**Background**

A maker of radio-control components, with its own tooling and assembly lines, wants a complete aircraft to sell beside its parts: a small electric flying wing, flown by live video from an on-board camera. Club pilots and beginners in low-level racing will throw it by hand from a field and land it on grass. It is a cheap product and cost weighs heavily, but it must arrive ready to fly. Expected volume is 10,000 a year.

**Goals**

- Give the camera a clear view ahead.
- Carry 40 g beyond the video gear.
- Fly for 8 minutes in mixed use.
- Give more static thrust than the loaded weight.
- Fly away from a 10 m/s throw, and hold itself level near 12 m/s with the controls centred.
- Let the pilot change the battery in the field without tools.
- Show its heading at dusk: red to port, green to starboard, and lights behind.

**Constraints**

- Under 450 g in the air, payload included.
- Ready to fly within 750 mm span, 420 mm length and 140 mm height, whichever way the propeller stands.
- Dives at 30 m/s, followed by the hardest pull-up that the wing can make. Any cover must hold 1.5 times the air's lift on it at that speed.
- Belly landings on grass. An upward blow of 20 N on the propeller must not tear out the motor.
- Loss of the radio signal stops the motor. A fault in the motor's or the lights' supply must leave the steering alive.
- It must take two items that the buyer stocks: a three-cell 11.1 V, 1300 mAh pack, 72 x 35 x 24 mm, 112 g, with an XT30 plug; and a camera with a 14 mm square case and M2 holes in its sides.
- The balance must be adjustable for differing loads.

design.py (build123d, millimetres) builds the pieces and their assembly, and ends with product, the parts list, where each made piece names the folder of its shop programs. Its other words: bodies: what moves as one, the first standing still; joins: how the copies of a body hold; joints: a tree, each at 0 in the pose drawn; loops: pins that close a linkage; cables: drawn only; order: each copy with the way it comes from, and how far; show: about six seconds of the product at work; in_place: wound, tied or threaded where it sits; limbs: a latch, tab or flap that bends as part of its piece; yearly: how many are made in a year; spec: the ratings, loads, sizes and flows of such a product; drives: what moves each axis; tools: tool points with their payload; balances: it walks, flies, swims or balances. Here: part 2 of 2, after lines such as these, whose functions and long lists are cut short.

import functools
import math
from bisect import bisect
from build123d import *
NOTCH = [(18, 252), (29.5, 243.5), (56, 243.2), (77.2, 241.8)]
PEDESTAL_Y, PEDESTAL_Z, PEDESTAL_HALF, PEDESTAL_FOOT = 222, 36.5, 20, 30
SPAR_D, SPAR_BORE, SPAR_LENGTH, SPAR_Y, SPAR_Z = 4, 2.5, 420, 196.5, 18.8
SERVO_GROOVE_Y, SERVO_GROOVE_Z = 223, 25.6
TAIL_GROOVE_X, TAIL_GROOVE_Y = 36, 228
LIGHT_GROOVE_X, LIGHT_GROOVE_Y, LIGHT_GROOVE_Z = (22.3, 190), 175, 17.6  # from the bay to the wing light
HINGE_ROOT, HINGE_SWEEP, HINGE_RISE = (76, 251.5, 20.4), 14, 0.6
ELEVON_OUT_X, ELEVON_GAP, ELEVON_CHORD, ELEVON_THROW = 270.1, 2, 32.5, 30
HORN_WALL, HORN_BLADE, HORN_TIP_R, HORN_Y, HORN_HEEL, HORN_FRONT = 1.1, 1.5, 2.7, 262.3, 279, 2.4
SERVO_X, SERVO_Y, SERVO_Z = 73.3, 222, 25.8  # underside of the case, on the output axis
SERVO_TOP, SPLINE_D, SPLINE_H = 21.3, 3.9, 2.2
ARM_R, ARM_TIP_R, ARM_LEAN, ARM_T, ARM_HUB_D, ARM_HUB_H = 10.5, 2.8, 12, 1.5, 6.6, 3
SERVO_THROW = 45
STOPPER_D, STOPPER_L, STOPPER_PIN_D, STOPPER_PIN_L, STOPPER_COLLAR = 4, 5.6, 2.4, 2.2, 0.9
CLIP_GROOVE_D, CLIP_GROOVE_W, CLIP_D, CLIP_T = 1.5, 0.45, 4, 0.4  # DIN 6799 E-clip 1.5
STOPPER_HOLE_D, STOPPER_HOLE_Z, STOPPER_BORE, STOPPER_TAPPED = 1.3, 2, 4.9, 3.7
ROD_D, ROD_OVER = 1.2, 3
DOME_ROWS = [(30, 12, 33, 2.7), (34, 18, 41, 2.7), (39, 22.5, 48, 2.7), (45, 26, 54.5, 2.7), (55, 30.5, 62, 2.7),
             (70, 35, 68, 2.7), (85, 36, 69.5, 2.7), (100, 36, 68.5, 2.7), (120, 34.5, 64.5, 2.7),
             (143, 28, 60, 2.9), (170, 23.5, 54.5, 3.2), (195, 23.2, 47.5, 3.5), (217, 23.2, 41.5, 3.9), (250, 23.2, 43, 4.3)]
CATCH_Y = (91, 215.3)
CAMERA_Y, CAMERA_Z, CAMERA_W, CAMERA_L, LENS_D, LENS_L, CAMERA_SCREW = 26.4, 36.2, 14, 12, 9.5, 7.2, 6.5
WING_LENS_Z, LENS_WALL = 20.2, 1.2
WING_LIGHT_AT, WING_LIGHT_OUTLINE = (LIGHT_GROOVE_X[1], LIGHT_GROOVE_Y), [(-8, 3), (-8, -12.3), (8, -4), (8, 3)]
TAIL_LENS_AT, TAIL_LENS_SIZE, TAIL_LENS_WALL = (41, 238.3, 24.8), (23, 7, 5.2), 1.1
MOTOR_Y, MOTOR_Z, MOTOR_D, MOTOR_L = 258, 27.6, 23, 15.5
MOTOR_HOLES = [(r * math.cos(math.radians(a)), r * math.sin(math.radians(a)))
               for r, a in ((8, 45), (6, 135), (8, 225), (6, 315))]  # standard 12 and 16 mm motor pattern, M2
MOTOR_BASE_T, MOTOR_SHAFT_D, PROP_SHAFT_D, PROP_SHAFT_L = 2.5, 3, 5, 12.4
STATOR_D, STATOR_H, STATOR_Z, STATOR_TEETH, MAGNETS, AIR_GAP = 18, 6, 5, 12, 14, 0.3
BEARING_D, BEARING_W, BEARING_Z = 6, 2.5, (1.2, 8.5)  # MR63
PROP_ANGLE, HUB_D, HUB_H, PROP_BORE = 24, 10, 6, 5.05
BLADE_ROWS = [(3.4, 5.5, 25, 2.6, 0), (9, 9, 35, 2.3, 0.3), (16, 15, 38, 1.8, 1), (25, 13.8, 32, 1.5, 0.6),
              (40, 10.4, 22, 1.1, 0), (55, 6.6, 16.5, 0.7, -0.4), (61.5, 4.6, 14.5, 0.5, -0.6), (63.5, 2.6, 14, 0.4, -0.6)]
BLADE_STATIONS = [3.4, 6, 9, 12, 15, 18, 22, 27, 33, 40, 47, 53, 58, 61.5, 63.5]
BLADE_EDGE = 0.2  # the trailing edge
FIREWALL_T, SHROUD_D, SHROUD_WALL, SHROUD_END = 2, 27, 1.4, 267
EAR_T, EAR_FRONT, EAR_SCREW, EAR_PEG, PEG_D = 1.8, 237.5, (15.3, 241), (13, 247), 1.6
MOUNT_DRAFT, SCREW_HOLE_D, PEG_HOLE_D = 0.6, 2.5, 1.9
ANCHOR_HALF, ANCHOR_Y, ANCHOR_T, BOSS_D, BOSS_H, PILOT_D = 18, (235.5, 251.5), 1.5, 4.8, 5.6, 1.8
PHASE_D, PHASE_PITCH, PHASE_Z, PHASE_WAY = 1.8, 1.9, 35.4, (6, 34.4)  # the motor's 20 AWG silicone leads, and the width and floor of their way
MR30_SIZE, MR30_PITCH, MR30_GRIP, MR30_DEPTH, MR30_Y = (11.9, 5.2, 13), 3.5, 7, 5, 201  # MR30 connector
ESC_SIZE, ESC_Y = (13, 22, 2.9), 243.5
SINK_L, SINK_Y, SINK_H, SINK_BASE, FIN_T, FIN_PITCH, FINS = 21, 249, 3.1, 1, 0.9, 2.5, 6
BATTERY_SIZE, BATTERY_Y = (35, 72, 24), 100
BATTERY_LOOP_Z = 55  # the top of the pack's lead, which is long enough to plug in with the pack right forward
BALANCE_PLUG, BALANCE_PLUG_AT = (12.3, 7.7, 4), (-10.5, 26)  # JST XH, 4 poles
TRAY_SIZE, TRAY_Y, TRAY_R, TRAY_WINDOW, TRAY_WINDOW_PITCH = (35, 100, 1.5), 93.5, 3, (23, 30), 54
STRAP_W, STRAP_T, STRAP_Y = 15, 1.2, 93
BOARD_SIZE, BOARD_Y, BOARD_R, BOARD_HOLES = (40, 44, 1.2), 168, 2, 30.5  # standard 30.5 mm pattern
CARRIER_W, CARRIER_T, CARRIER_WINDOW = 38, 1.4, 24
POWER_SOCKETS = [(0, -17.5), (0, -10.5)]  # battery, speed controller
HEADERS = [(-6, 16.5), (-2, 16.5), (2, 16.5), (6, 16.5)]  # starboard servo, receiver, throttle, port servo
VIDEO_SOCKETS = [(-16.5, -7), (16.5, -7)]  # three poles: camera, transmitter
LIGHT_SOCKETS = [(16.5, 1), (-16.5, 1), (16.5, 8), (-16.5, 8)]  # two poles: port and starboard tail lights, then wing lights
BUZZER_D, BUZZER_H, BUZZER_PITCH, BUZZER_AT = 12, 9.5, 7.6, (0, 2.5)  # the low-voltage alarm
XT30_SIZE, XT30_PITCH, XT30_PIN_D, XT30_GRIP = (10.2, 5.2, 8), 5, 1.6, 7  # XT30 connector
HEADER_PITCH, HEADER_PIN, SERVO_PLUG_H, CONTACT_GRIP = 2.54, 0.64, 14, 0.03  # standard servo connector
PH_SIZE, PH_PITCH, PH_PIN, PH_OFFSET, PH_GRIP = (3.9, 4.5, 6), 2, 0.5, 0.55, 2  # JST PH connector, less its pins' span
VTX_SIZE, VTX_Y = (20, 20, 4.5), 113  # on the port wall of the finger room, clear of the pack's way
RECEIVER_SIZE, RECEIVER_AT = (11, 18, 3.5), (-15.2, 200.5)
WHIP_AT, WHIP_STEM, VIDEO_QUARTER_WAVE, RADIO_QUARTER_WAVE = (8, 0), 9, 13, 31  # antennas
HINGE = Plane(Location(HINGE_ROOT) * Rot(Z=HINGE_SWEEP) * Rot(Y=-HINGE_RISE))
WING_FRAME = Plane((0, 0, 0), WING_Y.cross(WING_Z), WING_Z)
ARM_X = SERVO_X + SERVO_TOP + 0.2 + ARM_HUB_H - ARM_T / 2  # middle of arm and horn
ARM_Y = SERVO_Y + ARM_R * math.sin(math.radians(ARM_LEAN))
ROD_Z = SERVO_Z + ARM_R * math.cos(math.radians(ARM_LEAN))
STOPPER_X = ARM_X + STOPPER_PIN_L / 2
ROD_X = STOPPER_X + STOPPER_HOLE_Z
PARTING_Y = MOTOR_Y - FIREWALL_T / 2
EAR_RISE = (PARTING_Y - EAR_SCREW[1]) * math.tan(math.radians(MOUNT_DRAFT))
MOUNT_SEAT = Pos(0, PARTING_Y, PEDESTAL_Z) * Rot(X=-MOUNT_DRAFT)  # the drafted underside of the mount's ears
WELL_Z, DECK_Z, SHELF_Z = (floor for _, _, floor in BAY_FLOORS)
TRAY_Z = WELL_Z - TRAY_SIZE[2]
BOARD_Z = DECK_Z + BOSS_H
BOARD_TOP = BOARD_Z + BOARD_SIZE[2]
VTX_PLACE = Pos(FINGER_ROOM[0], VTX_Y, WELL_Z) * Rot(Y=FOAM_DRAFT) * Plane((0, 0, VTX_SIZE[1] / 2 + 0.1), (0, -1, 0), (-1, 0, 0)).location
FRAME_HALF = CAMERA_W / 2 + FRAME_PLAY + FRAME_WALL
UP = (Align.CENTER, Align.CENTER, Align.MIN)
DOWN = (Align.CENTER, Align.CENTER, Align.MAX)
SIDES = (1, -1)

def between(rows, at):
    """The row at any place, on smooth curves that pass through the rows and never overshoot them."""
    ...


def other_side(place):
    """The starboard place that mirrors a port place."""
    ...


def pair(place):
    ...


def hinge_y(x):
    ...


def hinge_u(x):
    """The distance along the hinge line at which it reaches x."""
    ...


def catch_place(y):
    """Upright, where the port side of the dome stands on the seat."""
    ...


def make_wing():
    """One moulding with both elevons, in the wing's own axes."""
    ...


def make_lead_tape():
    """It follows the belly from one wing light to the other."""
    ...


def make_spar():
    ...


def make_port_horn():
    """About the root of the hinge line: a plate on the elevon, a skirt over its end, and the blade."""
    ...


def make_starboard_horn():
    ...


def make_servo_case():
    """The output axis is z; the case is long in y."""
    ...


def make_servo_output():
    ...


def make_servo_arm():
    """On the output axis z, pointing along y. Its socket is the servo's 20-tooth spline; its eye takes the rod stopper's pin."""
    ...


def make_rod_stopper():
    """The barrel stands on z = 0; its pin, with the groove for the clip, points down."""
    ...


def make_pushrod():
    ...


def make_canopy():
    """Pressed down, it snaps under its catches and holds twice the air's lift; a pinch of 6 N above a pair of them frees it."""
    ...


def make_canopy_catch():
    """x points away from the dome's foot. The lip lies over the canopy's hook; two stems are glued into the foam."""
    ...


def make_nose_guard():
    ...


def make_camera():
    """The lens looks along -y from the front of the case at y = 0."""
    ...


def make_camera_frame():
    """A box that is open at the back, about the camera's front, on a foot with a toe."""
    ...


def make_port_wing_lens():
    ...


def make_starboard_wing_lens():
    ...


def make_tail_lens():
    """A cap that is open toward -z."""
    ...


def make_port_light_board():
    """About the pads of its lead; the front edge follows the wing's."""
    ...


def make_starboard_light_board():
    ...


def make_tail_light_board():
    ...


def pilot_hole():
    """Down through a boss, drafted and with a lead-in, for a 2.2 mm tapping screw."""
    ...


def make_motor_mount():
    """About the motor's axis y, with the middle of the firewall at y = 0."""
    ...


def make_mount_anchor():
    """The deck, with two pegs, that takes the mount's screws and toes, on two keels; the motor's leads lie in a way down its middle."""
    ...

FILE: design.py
def make_motor_stator():
    """The base lies on z = 0, with the bearing tube and the toothed stack above it."""
    with BuildPart() as stator:
        with BuildSketch():
            Circle(MOTOR_D / 2)
            with PolarLocations(8.2, 4):
                SlotOverall(5, 3.4, rotation=90, mode=Mode.SUBTRACT)
            with Locations(*MOTOR_HOLES):
                Circle(1, mode=Mode.SUBTRACT)
            with Locations((0, MOTOR_Z - PHASE_WAY[1])):
                Rectangle(PHASE_WAY[0], MOTOR_D / 2, align=(Align.CENTER, Align.MAX), mode=Mode.SUBTRACT)
        extrude(amount=MOTOR_BASE_T)
        Cylinder(BEARING_D / 2 + 1, STATOR_Z + STATOR_H, align=UP)
        with BuildSketch(Plane.XY.offset(STATOR_Z)):
            Circle(STATOR_D / 2)
            Circle(STATOR_D / 2 - 0.6, mode=Mode.SUBTRACT)
            with PolarLocations(STATOR_D / 2, STATOR_TEETH, start_angle=180 / STATOR_TEETH):
                Rectangle(2, 1.1, mode=Mode.SUBTRACT)
            Circle(4.9)
            with PolarLocations(6.6, STATOR_TEETH):
                Rectangle(4, 1.2)
        extrude(amount=STATOR_H)
        Hole(BEARING_D / 2 - 0.5)
        Cylinder(BEARING_D / 2, BEARING_Z[0] + BEARING_W, align=UP, mode=Mode.SUBTRACT)
        with Locations((0, 0, BEARING_Z[1])):
            Cylinder(BEARING_D / 2, 2 * BEARING_W, align=UP, mode=Mode.SUBTRACT)
    return stator.part


def make_motor_winding():
    with BuildPart() as coil:
        with BuildSketch(Plane.YZ.offset(5.1)):
            with Locations((0, STATOR_Z + STATOR_H / 2)):
                RectangleRounded(2.6, STATOR_H + 2, 1.1)
                Rectangle(1.2, STATOR_H, mode=Mode.SUBTRACT)
        extrude(amount=3)
    with BuildPart() as winding:
        with PolarLocations(0, STATOR_TEETH):
            add(coil.part)
        with BuildSketch(Plane.XY.offset(STATOR_Z - 1.3)):
            Circle(6)
            Circle(5, mode=Mode.SUBTRACT)
        extrude(amount=0.7)
    return winding.part


def make_motor_bearing():
    with BuildPart() as bearing:
        with BuildSketch():
            Circle(BEARING_D / 2)
            Circle(MOTOR_SHAFT_D / 2 + 0.015, mode=Mode.SUBTRACT)
        extrude(amount=BEARING_W)
        for z in (0, BEARING_W - 0.2):
            with BuildSketch(Plane.XY.offset(z)):
                Circle(BEARING_D / 2 - 0.45)
                Circle(MOTOR_SHAFT_D / 2 + 0.4, mode=Mode.SUBTRACT)
            extrude(amount=0.2, mode=Mode.SUBTRACT)
    return bearing.part


def make_motor_bell():
    """The rotor: can, magnets, vented end, and the shaft with its circlip and M5 propeller seat."""
    r, shaft, seat = MOTOR_D / 2, MOTOR_SHAFT_D / 2, PROP_SHAFT_D / 2
    inside, end, clip = STATOR_Z + STATOR_H + 1.7, MOTOR_L + PROP_SHAFT_L, BEARING_Z[0] - 0.03
    with BuildPart() as bell:
        with BuildSketch(Plane.XZ):
            Polygon((0, 0.2), (shaft, 0.2), (shaft, clip - 0.5), (shaft + 0.9, clip - 0.5), (shaft + 0.9, clip), (shaft, clip),
                    (shaft, BEARING_Z[1] + BEARING_W + 0.03), (shaft + 0.4, BEARING_Z[1] + BEARING_W + 0.03), (shaft + 2, inside),
                    (r - 0.8, inside), (r - 0.8, STATOR_Z - 1.5), (r, STATOR_Z - 1.5), (r, inside + 0.6), (r - 1, inside + 1.4),
                    (5.5, inside + 2), (4.6, MOTOR_L), (seat, MOTOR_L), (seat, end - 0.4), (seat - 0.4, end), (0, end), align=None)
        revolve(axis=Axis.Z)
        with BuildSketch(Plane.XY.offset(STATOR_Z - 0.3)):
            with PolarLocations(STATOR_D / 2 + AIR_GAP + 0.8, MAGNETS):
                Rectangle(1.6, 3.4)
        extrude(amount=STATOR_H + 0.6)
        with BuildSketch(Plane.XY.offset(inside - 0.1)):
            with PolarLocations(7.9, 6):
                SlotOverall(5.5, 3.4, rotation=90)
        extrude(amount=4, mode=Mode.SUBTRACT)
    return bell.part


def blade_section(r):
    """A cambered aerofoil with a round nose and a thin trailing edge."""
    chord, angle, thick, aft = between(BLADE_ROWS, r)
    along = Vector(0, math.cos(math.radians(angle)), math.sin(math.radians(angle)))
    across = along.cross(Vector(1, 0, 0))
    steps, faces = [k / 8 for k in range(9)], []
    for way in (1, -1):
        def point(s):
            t = s * s
            height = 0.04 * chord * (4 * t * (1 - t) - 0.5) + way * (1.3 * (thick - BLADE_EDGE / 3) * s * (1 - t) + BLADE_EDGE / 2 * t)
            return Vector(r, 0, 0) + along * (aft + chord * (t - 0.5)) + across * height
        ways = [across * (way * 1.3 * thick), (point(1) - point(0.98)) * 50]
        faces.append(Edge.make_spline([point(s) for s in steps], ways, parameters=steps, scale=False))
    return Wire([faces[0], Edge.make_line(faces[0] @ 1, faces[1] @ 1), faces[1]])


@functools.cache
def make_propeller():
    """5 x 4 inch, about z; it thrusts toward -z. The bore is the standard 5 mm seat."""
    blade = Solid.make_loft([blade_section(r) for r in BLADE_STATIONS])
    with BuildPart() as propeller:
        with BuildSketch():
            Circle(HUB_D / 2)
        extrude(amount=HUB_H / 2, both=True, taper=1)
        with PolarLocations(0, 2):
            add(blade)
        Hole(PROP_BORE / 2)
    return propeller.part


def sink_outline():
    points = []
    for k in range(FINS):
        x = (k - (FINS - 1) / 2) * FIN_PITCH
        points += [(x - FIN_T / 2, SINK_BASE), (x - FIN_T / 2, SINK_H), (x + FIN_T / 2, SINK_H), (x + FIN_T / 2, SINK_BASE)]
    return [(points[0][0], 0), *points[1:-1], (points[-1][0], 0)][::-1]


def make_heat_sink():
    with BuildPart() as sink:
        with BuildSketch(Plane.XZ):
            Polygon(*sink_outline(), align=None)
        extrude(amount=SINK_L / 2, both=True)
    return sink.part


def module(size, chips):
    """A bought board, 1 mm thick, with its main parts (x, y, width, length) up to its full height."""
    with BuildPart() as unit:
        with BuildSketch():
            RectangleRounded(size[0], size[1], 1)
        extrude(amount=1)
        with BuildSketch(Plane.XY.offset(1)):
            for x, y, w, length in chips:
                with Locations((x, y)):
                    Rectangle(w, length)
        extrude(amount=size[2] - 1)
    return unit.part


def make_speed_controller():
    return module(ESC_SIZE, [(x, y, 3.3, 3.3) for x in (-4, 0, 4) for y in (3, 7.5)] + [(0, -3, 5, 5), (0, -9.5, 12.4, 2.6)])


def keyed_outline(size, inset):
    """Of an XT30 or MR30 connector: two corners are bevelled at one end."""
    w, h = size[0] / 2 - inset, size[1] / 2 - inset
    return [(-w, -h), (w - 1.3, -h), (w, -h + 1.3), (w, h - 1.3), (w - 1.3, h), (-w, h)]


def make_phase_socket():
    """The leads enter at z = 0."""
    length = MR30_SIZE[2]
    with BuildPart() as socket:
        with BuildSketch():
            Polygon(*keyed_outline(MR30_SIZE, 0), align=None)
        extrude(amount=length)
        with BuildSketch(Plane.XY.offset(length - MR30_DEPTH)):
            Polygon(*keyed_outline(MR30_SIZE, 0.6), align=None)
        extrude(amount=MR30_DEPTH, mode=Mode.SUBTRACT)
        with Locations((0, 0, 1)), GridLocations(MR30_PITCH, 1, 3, 1):
            Cylinder(XT30_PIN_D / 2, length - 1.5, align=UP)
    return socket.part


def make_phase_plug():
    length = MR30_SIZE[2]
    with BuildPart() as plug:
        with BuildSketch(Plane.XY.offset(length - MR30_DEPTH)):
            Polygon(*keyed_outline(MR30_SIZE, 0.6), align=None)
        extrude(amount=MR30_DEPTH)
        with BuildSketch(Plane.XY.offset(length)):
            Polygon(*keyed_outline(MR30_SIZE, 0), align=None)
        extrude(amount=MR30_GRIP)
        with GridLocations(MR30_PITCH, 1, 3, 1):
            Cylinder((XT30_PIN_D - CONTACT_GRIP) / 2, length, align=UP, mode=Mode.SUBTRACT)
    return plug.part


# ---------------------------------------------------------------- bay
def make_video_transmitter():
    """It stands on its edge, with y upward; its coaxial stem bends up into a sleeve dipole."""
    x, y = WHIP_AT
    with BuildPart() as transmitter:
        with BuildLine() as stem:
            FilletPolyline((x, y, 0.5), (x, y, WHIP_STEM), (x, y + 5 + 2 * VIDEO_QUARTER_WAVE, WHIP_STEM), radius=3.5)
        with BuildSketch(Plane.XY.offset(0.5)):
            with Locations(WHIP_AT):
                Circle(0.55)
        sweep(path=stem.line)
        with Locations(Plane((x, y + 5, WHIP_STEM), z_dir=(0, 1, 0))):
            Cylinder(1.5, VIDEO_QUARTER_WAVE, align=UP)
        add(module(VTX_SIZE, [(-1.5, -1.5, 14, 13), (-5, 8, 7, 3.6), (x, y, 2.6, 2.6)]))
    return transmitter.part


def make_receiver():
    """With its wire antenna, which rises behind it and lies across the bay."""
    x, y, back, rise = -2, RECEIVER_SIZE[1] / 2 - 2.5, 6, 7
    with BuildPart() as receiver:
        with BuildLine() as wire:
            FilletPolyline((x, y, 0.5), (x, y + back, 0.5), (x, y + back, rise), (x + RADIO_QUARTER_WAVE - rise, y + back, rise), radius=2.5)
        with BuildSketch(Plane((x, y, 0.5), z_dir=(0, 1, 0))):
            Circle(0.4)
        sweep(path=wire.line)
        add(module(RECEIVER_SIZE, [(0, -1, 5, 5), (0, 4.5, 4, 3), (0, -7.5, 8, 2.6), (x, 7.6, 2.4, 2.4)]))
    return receiver.part


def make_battery():
    """With the charger's balance lead folded onto its top."""
    (x, y), (_, length, top) = BALANCE_PLUG_AT, BATTERY_SIZE
    ribbon = length / 2 - 2 - y
    with BuildPart() as battery:
        Box(*BATTERY_SIZE, align=UP)
        fillet(battery.edges(), 2)
        with Locations((x, y, top)):
            Box(*BALANCE_PLUG, align=UP)
        with Locations((x, y + ribbon / 2, top)):
            Box(6, ribbon, 1.4, align=UP)
    return battery.part


def tray_openings():
    """Centre, size and corner radius of the windows."""
    return [((0, s * TRAY_WINDOW_PITCH / 2), TRAY_WINDOW, 4) for s in SIDES]


def make_battery_tray():
    with BuildPart() as tray:
        with BuildSketch():
            RectangleRounded(*TRAY_SIZE[:2], TRAY_R)
            for centre, size, radius in tray_openings():
                with Locations(centre):
                    RectangleRounded(*size, radius, mode=Mode.SUBTRACT)
        extrude(amount=TRAY_SIZE[2])
    return tray.part


def make_battery_strap():
    w, h = BATTERY_SIZE[0], BATTERY_SIZE[2] + TRAY_SIZE[2]
    with BuildPart() as strap:
        with BuildSketch(Plane.XZ):
            with Locations((0, h / 2)):
                RectangleRounded(w + 2 * STRAP_T, h + 2 * STRAP_T, 1 + STRAP_T)
                RectangleRounded(w, h, 1, mode=Mode.SUBTRACT)
            with Locations((0, h + 1.5 * STRAP_T)):
                Rectangle(w - 6, STRAP_T)
        extrude(amount=STRAP_W / 2, both=True)
    return strap.part


def make_board_carrier():
    with BuildPart() as carrier:
        with BuildSketch():
            RectangleRounded(CARRIER_W, CARRIER_W, 3.5)
            RectangleRounded(CARRIER_WINDOW, CARRIER_WINDOW, 4, mode=Mode.SUBTRACT)
        extrude(amount=CARRIER_T)
        with BuildSketch():
            with GridLocations(BOARD_HOLES, BOARD_HOLES, 2, 2):
                Circle(BOSS_D / 2)
        extrude(amount=BOSS_H, taper=1)
        with Locations((0, 0, BOSS_H)), GridLocations(BOARD_HOLES, BOARD_HOLES, 2, 2):
            add(pilot_hole(), mode=Mode.SUBTRACT)
    return carrier.part


def make_main_board():
    with BuildPart() as board:
        with BuildSketch():
            RectangleRounded(*BOARD_SIZE[:2], BOARD_R)
            with GridLocations(BOARD_HOLES, BOARD_HOLES, 2, 2):
                Circle(SCREW_HOLE_D / 2, mode=Mode.SUBTRACT)
            with Locations(*POWER_SOCKETS), GridLocations(XT30_PITCH, 1, 2, 1):
                Circle(0.9, mode=Mode.SUBTRACT)
            with Locations(*HEADERS), GridLocations(1, HEADER_PITCH, 1, 3):
                Circle(0.5, mode=Mode.SUBTRACT)
            with Locations(BUZZER_AT), GridLocations(BUZZER_PITCH, 1, 2, 1):
                Circle(0.45, mode=Mode.SUBTRACT)
            for sockets, poles in ((VIDEO_SOCKETS, 3), (LIGHT_SOCKETS, 2)):
                with Locations(*sockets), GridLocations(1, PH_PITCH, 1, poles):
                    Circle(0.375, mode=Mode.SUBTRACT)
        extrude(amount=BOARD_SIZE[2])
    return board.part


def make_power_socket():
    with BuildPart() as socket:
        with BuildSketch():
            Polygon(*keyed_outline(XT30_SIZE, 0), align=None)
        extrude(amount=XT30_SIZE[2])
        with BuildSketch(Plane.XY.offset(2)):
            Polygon(*keyed_outline(XT30_SIZE, 0.6), align=None)
        extrude(amount=XT30_SIZE[2], mode=Mode.SUBTRACT)
        with Locations((0, 0, -3)), GridLocations(XT30_PITCH, 1, 2, 1):
            Cylinder(XT30_PIN_D / 2, 10, align=UP)
    return socket.part


def make_power_plug():
    with BuildPart() as plug:
        with BuildSketch(Plane.XY.offset(2)):
            Polygon(*keyed_outline(XT30_SIZE, 0.6), align=None)
        extrude(amount=XT30_SIZE[2] - 2)
        with BuildSketch(Plane.XY.offset(XT30_SIZE[2])):
            Polygon(*keyed_outline(XT30_SIZE, 0), align=None)
        extrude(amount=XT30_GRIP)
        with GridLocations(XT30_PITCH, 1, 2, 1):
            Cylinder((XT30_PIN_D - CONTACT_GRIP) / 2, 7.5, align=UP, mode=Mode.SUBTRACT)
    return plug.part


def make_pin_header():
    with BuildPart() as header:
        Box(HEADER_PITCH, 3 * HEADER_PITCH, HEADER_PITCH, align=UP)
        with Locations((0, 0, -3)), GridLocations(1, HEADER_PITCH, 1, 3):
            Box(HEADER_PIN, HEADER_PIN, 11.5, align=UP)
    return header.part


def make_servo_plug():
    with BuildPart() as plug:
        with Locations((0, 0, HEADER_PITCH)):
            Box(2.7, 7.8, SERVO_PLUG_H, align=UP)
        chamfer(plug.edges().filter_by(Axis.Z).group_by(Axis.X)[-1], 0.6)
        with GridLocations(1, HEADER_PITCH, 1, 3):
            Box(HEADER_PIN - CONTACT_GRIP, HEADER_PIN - CONTACT_GRIP, 9, align=UP, mode=Mode.SUBTRACT)
    return plug.part


def ph_socket(poles):
    """JST PH, with its poles along y."""
    length, w, h = PH_SIZE[0] + (poles - 1) * PH_PITCH, *PH_SIZE[1:]
    with BuildPart() as socket:
        with Locations((PH_OFFSET, 0, 0)):
            Box(w, length, h, align=UP)
        with Locations((PH_OFFSET, 0, 1.5)):
            Box(w - 1, length - 1, h, align=UP, mode=Mode.SUBTRACT)
        with Locations((PH_OFFSET - w / 2, 0, 1.5)):
            Box(2, length - 4.9, h, align=UP, mode=Mode.SUBTRACT)
        with Locations((0, 0, -3)), GridLocations(1, PH_PITCH, 1, poles):
            Box(PH_PIN, PH_PIN, 8, align=UP)
    return socket.part


def ph_plug(poles):
    length, w, h = PH_SIZE[0] + (poles - 1) * PH_PITCH, *PH_SIZE[1:]
    with BuildPart() as plug:
        with Locations((PH_OFFSET, 0, 1.5)):
            Box(w - 1, length - 1, h - 1.5, align=UP)
        with Locations((PH_OFFSET - w / 2 + 0.4, 0, 2)):
            Box(0.8, length - 5.1, h - 2, align=UP)
        with Locations((PH_OFFSET, 0, h)):
            Box(w, length, PH_GRIP, align=UP)
        with GridLocations(1, PH_PITCH, 1, poles):
            Box(PH_PIN - CONTACT_GRIP, PH_PIN - CONTACT_GRIP, 5.5, align=UP, mode=Mode.SUBTRACT)
    return plug.part


def make_small_socket():
    return ph_socket(3)


def make_small_plug():
    return ph_plug(3)


def make_light_socket():
    return ph_socket(2)


def make_light_plug():
    return ph_plug(2)


def make_buzzer():
    with BuildPart() as buzzer:
        Cylinder(BUZZER_D / 2, BUZZER_H, align=UP)
        with Locations((0, 0, BUZZER_H)):
            Cylinder(1, 3, mode=Mode.SUBTRACT)
        with Locations((0, 0, -3)), GridLocations(BUZZER_PITCH, 1, 2, 1):
            Cylinder(0.3, 4, align=UP)
    return buzzer.part


# ---------------------------------------------------------------- standard parts
def pan_screw(d, length, head_d, head_h, point=0.0):
    with BuildPart() as screw:
        Cylinder(head_d / 2, head_h, align=UP)
        fillet(screw.edges().sort_by(Axis.Z)[-1], head_h * 0.55)
        Cylinder(d / 2, length, align=DOWN)
        if point:
            chamfer(screw.edges().filter_by(GeomType.CIRCLE).sort_by(Axis.Z)[0], d * 0.4)
        with BuildSketch(Plane.XY.offset(head_h)):
            Rectangle(d * 1.1, d * 0.25)
            Rectangle(d * 0.25, d * 1.1)
        extrude(amount=-head_h * 0.6, mode=Mode.SUBTRACT)
    return screw.part


def make_tapping_screw():
    return pan_screw(2.2, 6.5, 4.2, 1.8, point=True)


def make_camera_screw():
    return pan_screw(2, 4, 4, 1.6)


def make_arm_screw():
    return pan_screw(1.6, 4, 3.2, 1.3)


def make_motor_screw():
    with BuildPart() as screw:
        Cylinder(1.9, 2, align=UP)
        Cylinder(1, 4, align=DOWN)
        with BuildSketch(Plane.XY.offset(2)):
            RegularPolygon(0.75, 6, major_radius=False)
        extrude(amount=-1.1, mode=Mode.SUBTRACT)
    return screw.part


def make_set_screw():
    with BuildPart() as screw:
        Cylinder(1, 3, align=DOWN)
        chamfer(screw.edges().sort_by(Axis.Z)[0], 0.24)
        with BuildSketch():
            RegularPolygon(0.45, 6, major_radius=False)
        extrude(amount=-1.2, mode=Mode.SUBTRACT)
    return screw.part


def make_stopper_clip():
    with BuildPart() as clip:
        with BuildSketch():
            Circle(CLIP_D / 2)
            Circle(CLIP_GROOVE_D / 2, mode=Mode.SUBTRACT)
            with Locations((CLIP_D / 2, 0)):
                Rectangle(CLIP_D, CLIP_GROOVE_D * 0.85, mode=Mode.SUBTRACT)
        extrude(amount=CLIP_T)
    return clip.part


def make_propeller_nut():
    with BuildPart() as nut:
        with BuildSketch():
            RegularPolygon(4, 6, major_radius=False)
        extrude(amount=4.7)
        Cylinder(3.75, 6.2, align=UP)
        fillet(nut.edges().sort_by(Axis.Z)[-1], 0.6)
        Hole(PROP_SHAFT_D / 2)
    return nut.part


if __name__ == "__main__":
    servo = Plane((SERVO_X, SERVO_Y, SERVO_Z), (0, 0, -1), (1, 0, 0)).location
    arm = servo * Pos(Z=SERVO_TOP + 0.2) * Rot(Z=90 - ARM_LEAN)
    shaft = servo * Rot(Z=90 - ARM_LEAN)
    stoppers = [Plane((STOPPER_X, y, ROD_Z), (0, 0, -1), (1, 0, 0)).location for y in (ARM_Y, HORN_Y)]
    stoppers += [other_side(place) for place in stoppers]
    rod_x = ROD_X - (STOPPER_HOLE_D - ROD_D) / 2
    motor = Plane((0, MOTOR_Y, MOTOR_Z), (1, 0, 0), (0, 1, 0)).location
    rotor = motor * Rot(Z=PROP_ANGLE)
    tail = Plane(TAIL_LENS_AT, (1, 0, 0), (0, 1, 0)).location
    camera = Pos(0, CAMERA_Y, CAMERA_Z)
    camera_screw = camera * Plane((FRAME_HALF - 0.02, CAMERA_SCREW, 0), z_dir=(1, 0, 0)).location
    deck = Pos(0, BOARD_Y, BOARD_TOP)
    phases = Plane((0, MR30_Y, SHELF_Z + MR30_SIZE[1] / 2), (1, 0, 0), (0, 1, 0)).location

    assembly = Compound(children=[
        WING_FRAME.location * make_wing(),  # Wing-1
        Location() * make_lead_tape(),  # Lead tape-1
        Pos(0, SPAR_Y, SPAR_Z) * make_spar(),  # Spar-1
        Location() * make_nose_guard(),  # Nose guard-1
        Location() * make_canopy(),  # Canopy-1
        *[place * make_canopy_catch() for y in CATCH_Y for place in (catch_place(y), other_side(catch_place(y)) * Rot(Z=180))],  # Canopy catch
        Pos(HINGE_ROOT) * make_port_horn(),  # Port horn-1
        other_side(Pos(HINGE_ROOT)) * make_starboard_horn(),  # Starboard horn-1
        *[place * make_servo_case() for place in pair(servo)],  # Servo case
        *[place * make_servo_output() for place in pair(shaft)],  # Servo output
        *[place * make_servo_arm() for place in pair(arm)],  # Servo arm
        *[place * make_arm_screw() for place in pair(arm * Pos(Z=ARM_HUB_H))],  # Arm screw
        *[place * make_rod_stopper() for place in stoppers],  # Rod stopper
        *[place * Pos(Z=-STOPPER_PIN_L - CLIP_T - 0.02) * make_stopper_clip() for place in stoppers],  # Stopper clip
        *[place * Pos(Z=rod_x - STOPPER_X + ROD_D / 2 + 3) * make_set_screw() for place in stoppers],  # Set screw
        *[place * make_pushrod() for place in pair(Pos(rod_x, (ARM_Y + HORN_Y) / 2, ROD_Z))],  # Pushrod
        Location() * make_port_wing_lens(),  # Port wing lens-1
        Location() * make_starboard_wing_lens(),  # Starboard wing lens-1
        Pos(*WING_LIGHT_AT, WING_LENS_Z) * make_port_light_board(),  # Port light board-1
        other_side(Pos(*WING_LIGHT_AT, WING_LENS_Z)) * make_starboard_light_board(),  # Starboard light board-1
        *[place * make_tail_lens() for place in pair(tail)],  # Tail lens
        *[place * make_tail_light_board() for place in pair(tail)],  # Tail light board
        Location() * make_mount_anchor(),  # Mount anchor-1
        Pos(0, PARTING_Y, MOTOR_Z) * make_motor_mount(),  # Motor mount-1
        *[place * make_tapping_screw() for place in pair(Pos(*EAR_SCREW, PEDESTAL_Z + EAR_T - EAR_RISE + 0.02))],  # Mount screw
        motor * make_motor_stator(),  # Motor stator-1
        motor * make_motor_winding(),  # Motor winding-1
        *[motor * Pos(Z=z) * make_motor_bearing() for z in BEARING_Z],  # Motor bearing
        rotor * make_motor_bell(),  # Motor bell-1
        *[motor * Pos(x, y, -FIREWALL_T) * Rot(X=180) * make_motor_screw() for x, y in MOTOR_HOLES],  # Motor screw
        rotor * Pos(Z=MOTOR_L + HUB_H / 2) * make_propeller(),  # Propeller-1
        rotor * Pos(Z=MOTOR_L + HUB_H) * make_propeller_nut(),  # Propeller nut-1
        MOUNT_SEAT * Pos(Y=ESC_Y - PARTING_Y) * make_speed_controller(),  # Speed controller-1
        MOUNT_SEAT * Pos(0, SINK_Y - PARTING_Y, ESC_SIZE[2]) * make_heat_sink(),  # Heat sink-1
        phases * make_phase_socket(),  # Phase socket-1
        phases * make_phase_plug(),  # Phase plug-1
        camera * make_camera_frame(),  # Camera frame-1
        camera * make_camera(),  # Camera-1
        *[place * make_camera_screw() for place in pair(camera_screw)],  # Camera screw
        VTX_PLACE * make_video_transmitter(),  # Video transmitter-1
        Pos(*RECEIVER_AT, SHELF_Z) * make_receiver(),  # Receiver-1
        Pos(0, TRAY_Y, TRAY_Z) * make_battery_tray(),  # Battery tray-1
        Pos(0, BATTERY_Y, WELL_Z) * make_battery(),  # Battery-1
        Pos(0, STRAP_Y, TRAY_Z) * make_battery_strap(),  # Battery strap-1
        Pos(0, BOARD_Y, DECK_Z) * make_board_carrier(),  # Board carrier-1
        Pos(0, BOARD_Y, BOARD_Z) * make_main_board(),  # Main board-1
        *[deck * place * make_tapping_screw() for place in GridLocations(BOARD_HOLES, BOARD_HOLES, 2, 2).locations],  # Board screw
        deck * Pos(*BUZZER_AT) * make_buzzer(),  # Buzzer-1
        *[deck * Pos(x, y) * make_power_socket() for x, y in POWER_SOCKETS],  # Power socket
        *[deck * Pos(x, y) * make_power_plug() for x, y in POWER_SOCKETS],  # Power plug
        *[deck * Pos(x, y) * make_pin_header() for x, y in HEADERS],  # Pin header
        *[deck * Pos(x, y) * make_servo_plug() for x, y in HEADERS],  # Servo plug
        *[deck * Pos(x, y) * make_small_socket() for x, y in VIDEO_SOCKETS],  # Small socket
        *[deck * Pos(x, y) * make_small_plug() for x, y in VIDEO_SOCKETS],  # Small plug
        *[deck * Pos(x, y) * make_light_socket() for x, y in LIGHT_SOCKETS],  # Light socket
        *[deck * Pos(x, y) * make_light_plug() for x, y in LIGHT_SOCKETS],  # Light plug
    ])


# ---------------------------------------------------------------- product
def lead(d, colour, *corners):
    """A lead from corner to corner, bent at a little over three diameters."""
    points = [Vector(c) for c in corners]
    way = [(points[0], (points[1] - points[0]).normalized())]
    for a, b, c in zip(points, points[1:], points[2:]):
        u, v = (b - a).normalized(), (c - b).normalized()
        cut = 3.2 * d * math.tan(math.radians(u.get_angle(v)) / 2)
        way += [(b - u * cut, u), (b + v * cut, v)]
    way.append((points[-1], (points[-1] - points[-2]).normalized()))
    return {"d": d, "finish": colour + " rubber",
            "through": [["airframe", [round(c, 2) for c in p], [round(c, 3) for c in u]] for p, u in way]}

def wiring():
    power_top, plug_top = BOARD_TOP + XT30_SIZE[2] + XT30_GRIP, BOARD_TOP + HEADER_PITCH + SERVO_PLUG_H
    small_top, over = BOARD_TOP + PH_SIZE[2] + PH_GRIP, BOARD_TOP + HEADER_PITCH + SERVO_PLUG_H + 4
    battery_y, motor_y = (BOARD_Y + y for _, y in POWER_SOCKETS)
    header_y, side_x = BOARD_Y + HEADERS[0][1], LIGHT_SOCKETS[0][0]
    video_y, tail_light_y, wing_light_y = (BOARD_Y + y for _, y in (VIDEO_SOCKETS[0], LIGHT_SOCKETS[0], LIGHT_SOCKETS[2]))
    pack_y, pack_top = BATTERY_Y + BATTERY_SIZE[1] / 2 - 4, WELL_Z + BATTERY_SIZE[2]
    esc_front, esc_z, groove_z = ESC_Y - ESC_SIZE[1] / 2, PEDESTAL_Z + EAR_RISE + 1.3, LIGHT_GROOVE_Z - 0.7
    phase_z, phase_back = SHELF_Z + MR30_SIZE[1] / 2, MR30_Y + MR30_SIZE[2] + MR30_GRIP
    phase_turn, throttle_x = MR30_Y - 6, 3.6
    receiver_x, receiver_y = RECEIVER_AT[0], RECEIVER_AT[1] - 7.5
    vtx_x, vtx_y, vtx_z = (VTX_PLACE * Pos(-5, 8, VTX_SIZE[2])).position
    tail_x, tail_y, tail_z = TAIL_LENS_AT
    shaft_x = LIGHT_GROOVE_X[0] - 1.5
    header = lambda x: [(x, header_y + 7.5, over), (x, header_y, over), (x, header_y, plug_top)]
    video = lambda s: [(s * side_x, video_y - 8, 34.5), (s * side_x, video_y, 34.5), (s * side_x, video_y, small_top)]
    leads = []
    for s, pole, servo_colour, tail_colour in ((1, "black", "yellow", "white"), (-1, "red", "brown", "black")):
        x = s * XT30_PITCH / 2
        leads += [
            lead(2.2, pole, (x, pack_y, pack_top), (x, pack_y, BATTERY_LOOP_Z), (x, battery_y, BATTERY_LOOP_Z), (x, battery_y, power_top)),
            lead(1.8, pole, (x, motor_y, power_top), (x, motor_y, 46), (s * 11, 175, 37), (s * 10, 200, 34), (s * 5.3, 220, esc_z), (s * 5.3, esc_front, esc_z)),
            lead(1.2, servo_colour, (s * SERVO_X, SERVO_GROOVE_Y, 28.2), (s * 36, SERVO_GROOVE_Y, 28.2), (s * 29, SERVO_GROOVE_Y, 26.3),
                 (s * 13, SERVO_GROOVE_Y, 26.3), (s * 13.5, 216, 35), (s * 9, 201, 39), *header(s * HEADERS[3][0])),
            lead(0.9, tail_colour, (s * tail_x, tail_y, tail_z), (s * tail_x, tail_y - 1.8, tail_z), (s * (tail_x - 0.5), tail_y - 6, 29.4),
                 (s * TAIL_GROOVE_X, TAIL_GROOVE_Y, 29.4), (s * 30, TAIL_GROOVE_Y, 26.1), (s * 17, TAIL_GROOVE_Y, 26.1), (s * 16.5, 218, 33.5),
                 (s * 13.5, wing_light_y + 4, 35), (s * side_x, tail_light_y, 35), (s * side_x, tail_light_y, small_top)),
            lead(0.8, "black", (s * WING_LIGHT_AT[0], LIGHT_GROOVE_Y, WING_LENS_Z), (s * WING_LIGHT_AT[0], LIGHT_GROOVE_Y, groove_z),
                 (s * shaft_x, LIGHT_GROOVE_Y, groove_z), (s * shaft_x, LIGHT_GROOVE_Y - 2, 33), (s * side_x, wing_light_y + 1, 33.4),
                 (s * side_x, wing_light_y + 1, small_top)),
        ]
    for k in (-1, 0, 1):
        x, pin = k * PHASE_PITCH, k * MR30_PITCH
        leads += [
            lead(PHASE_D, "black", (x, MOTOR_Y + 3.8, PHASE_Z), (x, phase_back + 11, PHASE_Z), (pin, phase_back + 3, phase_z), (pin, phase_back, phase_z)),
            lead(PHASE_D, "black", (x, esc_front, esc_z), (x, phase_turn, esc_z + 0.3), (pin, phase_turn, phase_z), (pin, MR30_Y, phase_z)),
        ]
    return leads + [
        lead(1.2, "white", (throttle_x, esc_front, esc_z), (throttle_x, 218, esc_z + 0.6), (throttle_x, 202, 40), *header(HEADERS[2][0])),
        lead(1.2, "orange", (receiver_x, receiver_y, SHELF_Z + RECEIVER_SIZE[2]), (receiver_x, receiver_y, 38.5), (HEADERS[1][0] - 2, header_y + 6.5, 39.5),
             (HEADERS[1][0], header_y + 5, over + 0.5), (HEADERS[1][0], header_y, over + 0.5), (HEADERS[1][0], header_y, plug_top)),
        lead(1.2, "yellow", (0, CAMERA_Y + CAMERA_L, CAMERA_Z), (0, 42.6, CAMERA_Z + 2), (-20.5, 48, 36), (-21, 70, 31), (-20, video_y - 20, 31), *video(-1)),
        lead(1.2, "yellow", (vtx_x, vtx_y, vtx_z), (20.5, vtx_y, vtx_z), (20, video_y - 20, 31), *video(1)),
    ]


def made(folder, material, finish, **more):
    return {"folder": folder, "material": material, "finish": finish, **more}


def unit(name, material, finish, grams, **more):
    return {"bought": name, "material": material, "finish": finish, "grams": grams, **more}


def tapped(d, pitch, start, end, male=False):
    return {"male": male, "d": d, "pitch": pitch, "from": list(start), "to": list(end)}


def copies(name, count):
    return [f"{name}-{k + 1}" for k in range(count)]


def put(names, way, travel):
    return {"put": [names] if isinstance(names, str) else names, "from": list(way), "travel": travel}


MOTOR = "brushless outrunner motor 1806, 2300 rpm/V, 11.1 V, 15 A"
SERVO = "digital micro servo 5 V, 120 degrees of travel, 0.12 N m, 0.10 s per 60 degrees"
BLACK, FOAM, SMOKE = "#2c2c2e plastic", "#f2f2f0 plastic", "#7d7464 clear"
ABOVE, BELOW, AFT, FORE = (0, 0, 1), (0, 0, -1), (0, 1, 0), (0, -1, 0)
# name, its sign in x, its copy number, the numbers of its stoppers on arm and horn
WINGS = [("port", 1, 1, (1, 2)), ("starboard", -1, 2, (3, 4))]


def wing_bodies(side, s, n, stoppers):
    return {f"{side} arm": [f"Servo output-{n}", f"Servo arm-{n}", f"Arm screw-{n}"],
            f"{side} rod": [f"Pushrod-{n}", *[f"{name}-{k}" for k in stoppers for name in ("Rod stopper", "Stopper clip", "Set screw")]]}


def elevon(side, s, n, stoppers):
    """All of the wing that lies behind a hinge line, between the propeller's notch and the slot at the outer end."""
    root, along = HINGE.from_local_coords((hinge_u(ARM_X), 0, 0)), HINGE.x_dir
    slot = ELEVON_OUT_X + ELEVON_GAP / 2
    inner, outer = (WING_FRAME.to_local_coords(Vector(s * x, hinge_y(x), HINGE_ROOT[2] + 2.8)).X for x in (NOTCH[-1][0] - 5, slot))
    hinge = WING_FRAME.to_local_coords(Vector(s * root.X, root.Y, root.Z))
    far = 2 * ELEVON_OUT_X
    y, z = ((hinge.Y, far), (-far, 0)) if s > 0 else ((0, far), (-far, hinge.Z))
    return {"name": f"{side} elevon", "of": "Wing-1", "box": [[min(inner, outer), y[0], z[0]], [max(inner, outer), y[1], z[1]]],
            "at": [s * root.X, root.Y, root.Z], "axis": [along.X, s * along.Y, s * along.Z], "range": [-ELEVON_THROW, ELEVON_THROW],
            "with": [f"{side.title()} horn-1"]}


def wing_joints(side, s, n, stoppers):
    """A positive servo angle pulls the rod forward and raises the elevon: the full throw gives 29 degrees each way."""
    return [{"name": f"{side} servo", "type": "hinge", "on": "airframe", "moves": f"{side} arm",
             "at": [s * (SERVO_X + SERVO_TOP), SERVO_Y, SERVO_Z], "axis": [1, 0, 0], "range": [-SERVO_THROW, SERVO_THROW]},
            # Each end of the rod is a pin whose play lets it rock by the 3 degrees that the swept hinge asks
            {"name": f"{side} rod", "type": "ball", "on": f"{side} arm", "moves": f"{side} rod",
             "at": [s * ARM_X, ARM_Y, ROD_Z], "axis": [1, 0, 0]}]


def wing_steps(side, s, n, stoppers):
    out, name = (s, 0, 0), side.title()
    on_arm, on_horn = stoppers
    return [
        put(f"{name} light board-1", ABOVE, 20), put(f"{name} wing lens-1", ABOVE, 20),
        put(f"Tail light board-{n}", AFT, 15), put(f"Tail lens-{n}", AFT, 15),
        {"group": f"{side} horn", "steps": [
            {"put": [f"{name} horn-1"]}, put(f"Rod stopper-{on_horn}", out, 12), put(f"Stopper clip-{on_horn}", ABOVE, 6)]},
        put(f"@{side} horn", ABOVE, 20),
        {"group": f"{side} servo", "steps": [
            {"put": [f"Servo case-{n}", f"Servo output-{n}"]}, put(f"Servo arm-{n}", out, 10), put(f"Arm screw-{n}", out, 10),
            put(f"Rod stopper-{on_arm}", out, 12), put(f"Stopper clip-{on_arm}", ABOVE, 6)]},
        put(f"@{side} servo", ABOVE, 25),
        put(f"Pushrod-{n}", AFT, 50), put([f"Set screw-{k}" for k in stoppers], out, 8)]


product = {
    "name": "FPV flying wing",
    "yearly": 10000,
    "pieces": {
        "Wing": made("wing", "foam", FOAM),
        "Lead tape": unit("white self-adhesive tape 12 x 0.1", "PET", FOAM, 0.6),
        "Spar": unit("pultruded carbon tube 4 x 2.5 x 420", "carbon fibre", "black plastic", 5),
        "Nose guard": made("nose_guard", "ASA", BLACK),
        "Canopy": made("canopy", "PP", BLACK),
        "Canopy catch": made("canopy_catch", "ASA", BLACK),
        "Port horn": made("port_horn", "ASA", BLACK),
        "Starboard horn": made("starboard_horn", "ASA", BLACK),
        "Servo case": unit(SERVO, "ABS", "#111114 plastic", 5.6),
        "Servo output": unit(SERVO, "brass", "brass", 0.5,
                             threads=[tapped(1.6, 0.35, (0, 0, SERVO_TOP + SPLINE_H), (0, 0, SERVO_TOP + SPLINE_H - 4.5))]),
        "Servo arm": made("servo_arm", "PA6", "white plastic"),
        "Arm screw": {"bought": "ISO7045 M1.6x4"},
        "Rod stopper": made("rod_stopper", "brass C360", "nickel",
                            threads=[tapped(2, 0.4, (0, 0, STOPPER_L), (0, 0, STOPPER_L - STOPPER_TAPPED))]),
        "Stopper clip": {"bought": "DIN6799 1.5"},
        # Set screws and motor screws go in with thread lock
        "Set screw": {"bought": "ISO4026 M2x3"},
        "Pushrod": made("pushrod", "stainless spring steel 301", "stainless steel"),
        "Port wing lens": made("port_wing_lens", "PC", SMOKE),
        "Starboard wing lens": made("starboard_wing_lens", "PC", SMOKE),
        "Port light board": made("port_light_board", "FR4", "black"),
        "Starboard light board": made("starboard_light_board", "FR4", "black"),
        "Tail lens": made("tail_lens", "PC", SMOKE),
        "Tail light board": made("tail_light_board", "FR4", "black"),
        "Mount anchor": made("mount_anchor", "ASA", BLACK),
        "Motor mount": made("motor_mount", "PA6-GF30", BLACK),
        "Mount screw": {"bought": "TAPPING 2.2x6.5", "finish": "blackened steel"},
        "Motor stator": unit(MOTOR, "aluminium", "black paint", 6.5,
                             threads=[tapped(2, 0.4, (x, y, 0), (x, y, MOTOR_BASE_T)) for x, y in MOTOR_HOLES]),
        "Motor winding": unit(MOTOR, "copper", "copper", 3),
        "Motor bearing": unit(MOTOR, "steel", "steel", 0.3),
        "Motor bell": unit(MOTOR, "steel", "black paint", 9,
                           threads=[tapped(5, 0.8, (0, 0, MOTOR_L + HUB_H - 1), (0, 0, MOTOR_L + PROP_SHAFT_L), male=True)]),
        "Motor screw": {"bought": "ISO4762 M2x4", "finish": "blackened steel"},
        "Propeller": unit("two-blade propeller 5 x 4 inch, 5 mm bore, balanced", "PC", "#0d6fc0 plastic", 2),
        "Propeller nut": {"bought": "ISO7040 M5", "finish": "blackened steel"},
        "Speed controller": unit("brushless speed controller 20 A, 7.4 to 14.8 V, with low-voltage cut-off", "FR4", "black plastic", 3),
        "Heat sink": made("heat_sink", "aluminium 6063-T6", "aluminium"),
        "Phase socket": unit("MR30 cable socket, 3 poles, 30 A", "PA6", "yellow plastic", 1),
        "Phase plug": unit("MR30 cable plug, 3 poles, 30 A", "PA6", "yellow plastic", 1),
        "Camera frame": made("camera_frame", "ASA", "#f02412 plastic"),
        "Camera": unit("FPV camera 14 mm, 5 V 0.5 W", "ABS", "#141416 plastic", 4, threads=[
            tapped(2, 0.4, (s * CAMERA_W / 2, CAMERA_SCREW, 0), (s * (CAMERA_W / 2 - 3.5), CAMERA_SCREW, 0)) for s in SIDES]),
        "Camera screw": {"bought": "ISO7045 M2x4"},
        "Video transmitter": unit("video transmitter 5.8 GHz, 5 V 1.2 W, with whip antenna", "FR4", "#20304a plastic", 5),
        "Receiver": unit("radio receiver 2.4 GHz, serial output, 5 V 0.2 W, with wire antenna", "FR4", "#1d5c34 plastic", 2),
        "Battery tray": made("battery_tray", "plywood", "plywood"),
        "Battery": unit("lithium polymer battery pack 3S 11.1 V 1300 mAh 30C", "PVC", "#2a4d9b plastic", 112),
        "Battery strap": unit("rubberised non-slip hook-and-loop strap 15 x 160", "fabric", "black fabric", 2),
        "Board carrier": made("board_carrier", "ASA", BLACK),
        "Main board": made("main_board", "FR4", "green"),
        "Board screw": {"bought": "TAPPING 2.2x6.5"},
        "Buzzer": unit("buzzer with built-in driver, 5 V, 30 mA, 12 x 9.5 mm", "PBT", "black plastic", 2),
        "Power socket": unit("XT30 board socket, 2 poles, 30 A", "PA6", "yellow plastic", 0.8),
        "Power plug": unit("XT30 cable plug, 2 poles, 30 A", "PA6", "yellow plastic", 1),
        "Pin header": unit("pin header 1 x 3, 2.54 mm, 3 A", "PBT", "black plastic", 0.2),
        "Servo plug": unit("servo plug, 3 poles, 2.54 mm", "PBT", "black plastic", 0.4),
        "Small socket": unit("JST PH board socket B3B-PH-K, 3 poles", "PA6", "white plastic", 0.2),
        "Small plug": unit("JST PH cable plug PHR-3, 3 poles", "PA6", "white plastic", 0.2),
        "Light socket": unit("JST PH board socket B2B-PH-K, 2 poles", "PA6", "white plastic", 0.15),
        "Light plug": unit("JST PH cable plug PHR-2, 2 poles", "PA6", "white plastic", 0.15),
    },
    "bodies": {
        "airframe": ["Wing-1"],
        "rotor": ["Motor bell-1", "Propeller-1", "Propeller nut-1"],
        **wing_bodies(*WINGS[0]), **wing_bodies(*WINGS[1]),
    },
    "joins": [
        *[[name, "Wing-1", "glue"] for name in [
            "Spar-1", "Lead tape-1", "Nose guard-1", "Port wing lens-1", "Starboard wing lens-1", "Mount anchor-1", "Camera frame-1",
            "Battery tray-1", "Board carrier-1", *copies("Canopy catch", 4), "Port horn-1", "Starboard horn-1",
            *copies("Servo case", 2), "Port light board-1", "Starboard light board-1", *copies("Tail lens", 2),
            *copies("Tail light board", 2)]],
        *[["Canopy-1", name, "snap"] for name in copies("Canopy catch", 4)],
        # Controller, transmitter, receiver and phase socket sit on double-sided tape and peel off to be changed
        ["Speed controller-1", "Mount anchor-1", "glue"],
        *[[name, "Wing-1", "glue"] for name in ("Video transmitter-1", "Receiver-1", "Phase socket-1")],
        ["Heat sink-1", "Speed controller-1", "glue"],
        # The strap closes on itself with hook and loop
        ["Battery strap-1", "Battery-1", "tie"],
        ["Battery strap-1", "Battery tray-1", "tie"],
        ["Buzzer-1", "Main board-1", "solder"],
        # The plugs are held by their sprung contacts and pull out by hand
        ["Phase plug-1", "Phase socket-1", "press"],
        *[join for socket, plug, count in (("Power socket", "Power plug", 2), ("Pin header", "Servo plug", 4),
                                           ("Small socket", "Small plug", 2), ("Light socket", "Light plug", 4))
          for a, b in zip(copies(socket, count), copies(plug, count)) for join in ([a, "Main board-1", "solder"], [b, a, "press"])],
    ],
    "joints": [
        {"name": "propeller", "type": "hinge", "on": "airframe", "moves": "rotor", "at": [0, MOTOR_Y + BEARING_Z[1], MOTOR_Z], "axis": [0, -1, 0]},
        *wing_joints(*WINGS[0]), *wing_joints(*WINGS[1]),
    ],
    "limbs": [elevon(*wing) for wing in WINGS],
    "loops": [{"between": [f"{side} rod", f"{side} elevon"], "type": "ball", "at": [s * ARM_X, HORN_Y, ROD_Z], "axis": [1, 0, 0]}
              for side, s, _, _ in WINGS],
    # The motor's speed is that without load; the propeller holds it to about 20,000 rpm
    "drives": [
        {"joint": "propeller", "by": ["Motor stator-1", "Motor bell-1"], "rated": 0.05, "peak": 0.06, "speed": 25500 * 6, "brake": False},
        *[{"joint": f"{side} servo", "by": [f"Servo case-{n}", f"Servo output-{n}"], "rated": 0.04, "peak": 0.12, "speed": 600, "brake": False}
          for side, _, n, _ in WINGS],
    ],
    "tools": [{"on": "Battery-1", "at": [0, BATTERY_Y + 12, WELL_Z + BATTERY_SIZE[2]], "payload_kg": 0.04}],
    "balances": True,
    # Rails
    #   11.1 V, 20 A: battery > XT30 J1 (the only isolator) > 25 A fuse F1 > XT30 J2 > speed controller
    #   5 V, 2 A: J1 > 3 A fuse F2 > step-down converter > servos, receiver, camera, video transmitter, buzzer
    #     it outlives the motor's fuse and runs down to 6 V; the pack is guarded by the controller, which stops the motor at 9.6 V, and by the buzzer, which sounds from there down
    #   3.3 V, 150 mA: regulator U5 > lights; it folds back to 50 mA on a short, which leaves the controls alive
    #   3.3 V, 50 mA: regulator on the main board > processor, gyro and accelerometer
    # Loads and inputs
    #   motor, 15 A peak: speed controller > MR30 plug in the bay > three 20 AWG phase leads; throttle from J5; no encoder or brake; failsafe stops it, and the main board locks it until 0.3 s after a throw
    #   servos, 0.5 A each at stall, with their own potentiometer and driver: J6 port, J3 starboard
    #   receiver: J4; camera: J7; video transmitter: J8; tail lights: J9 port, J10 starboard; wing lights: J11 port, J12 starboard
    #   every socket from J3 on has ground on pin 1 and its supply on pin 2; a servo plug put on backward only stays dead
    #   gyro, accelerometer and battery voltage: on the main board; both antennas lie under the canopy
    "cables": wiring(),
    "order": [
        {"put": ["Wing-1"]},
        put("Spar-1", BELOW, 30), put("Nose guard-1", BELOW, 25),
        # The strap is laid in its way before the tray is glued over it, and stays open until the pack is in
        {"put": ["Battery strap-1"], "in_place": "threaded"},
        put("Battery tray-1", ABOVE, 35), put("Board carrier-1", ABOVE, 30), put("Mount anchor-1", ABOVE, 25),
        put(copies("Canopy catch", 4), ABOVE, 15),
        *wing_steps(*WINGS[0]), *wing_steps(*WINGS[1]),
        # Each wing light's plug has gone down through the hole under it and up through the one into the bay
        put("Lead tape-1", BELOW, 20),
        {"group": "motor", "steps": [
            {"put": ["Motor mount-1"]},
            put(["Motor stator-1", "Motor winding-1", *copies("Motor bearing", 2), "Motor bell-1"], AFT, 25),
            put(copies("Motor screw", 4), FORE, 30)]},
        put("@motor", ABOVE, 35), put(copies("Mount screw", 2), ABOVE, 15),
        {"group": "controller", "steps": [{"put": ["Speed controller-1"]}, put("Heat sink-1", ABOVE, 15)]},
        put("@controller", ABOVE, 15),
        {"group": "phases", "steps": [{"put": ["Phase socket-1"]}, put("Phase plug-1", AFT, 10)]},
        put("@phases", ABOVE, 20),
        {"group": "board", "steps": [
            {"put": ["Main board-1"]},
            put([*copies("Power socket", 2), *copies("Pin header", 4), *copies("Small socket", 2), *copies("Light socket", 4), "Buzzer-1"], ABOVE, 10)]},
        put("@board", ABOVE, 25), put(copies("Board screw", 4), ABOVE, 25),
        put(["Receiver-1", "Video transmitter-1"], ABOVE, 30),
        {"group": "camera", "steps": [
            {"put": ["Camera frame-1"]}, put("Camera-1", AFT, 25),
            put("Camera screw-1", (1, 0, 0), 10), put("Camera screw-2", (-1, 0, 0), 10)]},
        put("@camera", ABOVE, 20),
        put([*copies("Servo plug", 4), *copies("Small plug", 2), *copies("Light plug", 4), "Power plug-2"], ABOVE, 15),
        put("Propeller-1", AFT, 20), put("Propeller nut-1", AFT, 12),
        put("Battery-1", ABOVE, 35), put("Power plug-1", ABOVE, 15),
        put("Canopy-1", ABOVE, 45),
    ],
    "show": [
        {"move": {"propeller": 720, "port servo": 40, "starboard servo": 40}, "seconds": 1.2, "steady": True},
        {"move": {"propeller": 1800, "port servo": -40, "starboard servo": -40}, "seconds": 1.2, "steady": True},
        {"move": {"propeller": 2880, "port servo": 40, "starboard servo": -40}, "seconds": 1.2, "steady": True},
        {"move": {"propeller": 3960, "port servo": -40, "starboard servo": 40}, "seconds": 1.2, "steady": True},
        {"move": {"propeller": 5040, "port servo": 0, "starboard servo": 0}, "seconds": 1.2, "steady": True},
    ],
    # Loads: static thrust, the servos at stall, and the air's lift on the canopy at 30 m/s
    "spec": {"grams": 355, "size": [656, None, None], "volts": 11.1,
             "loads": [{"on": "Propeller-1", "newtons": 4.5, "way": list(FORE), "at": [0, MOTOR_Y + MOTOR_L + HUB_H / 2, MOTOR_Z]},
                       *[{"joint": f"{side} servo", "newton_metres": 0.12} for side, *_ in WINGS],
                       {"on": "Canopy-1", "newtons": 7, "way": list(ABOVE), "at": [0, DOME_ROWS[7][0], DOME_ROWS[7][2]]}]},
}
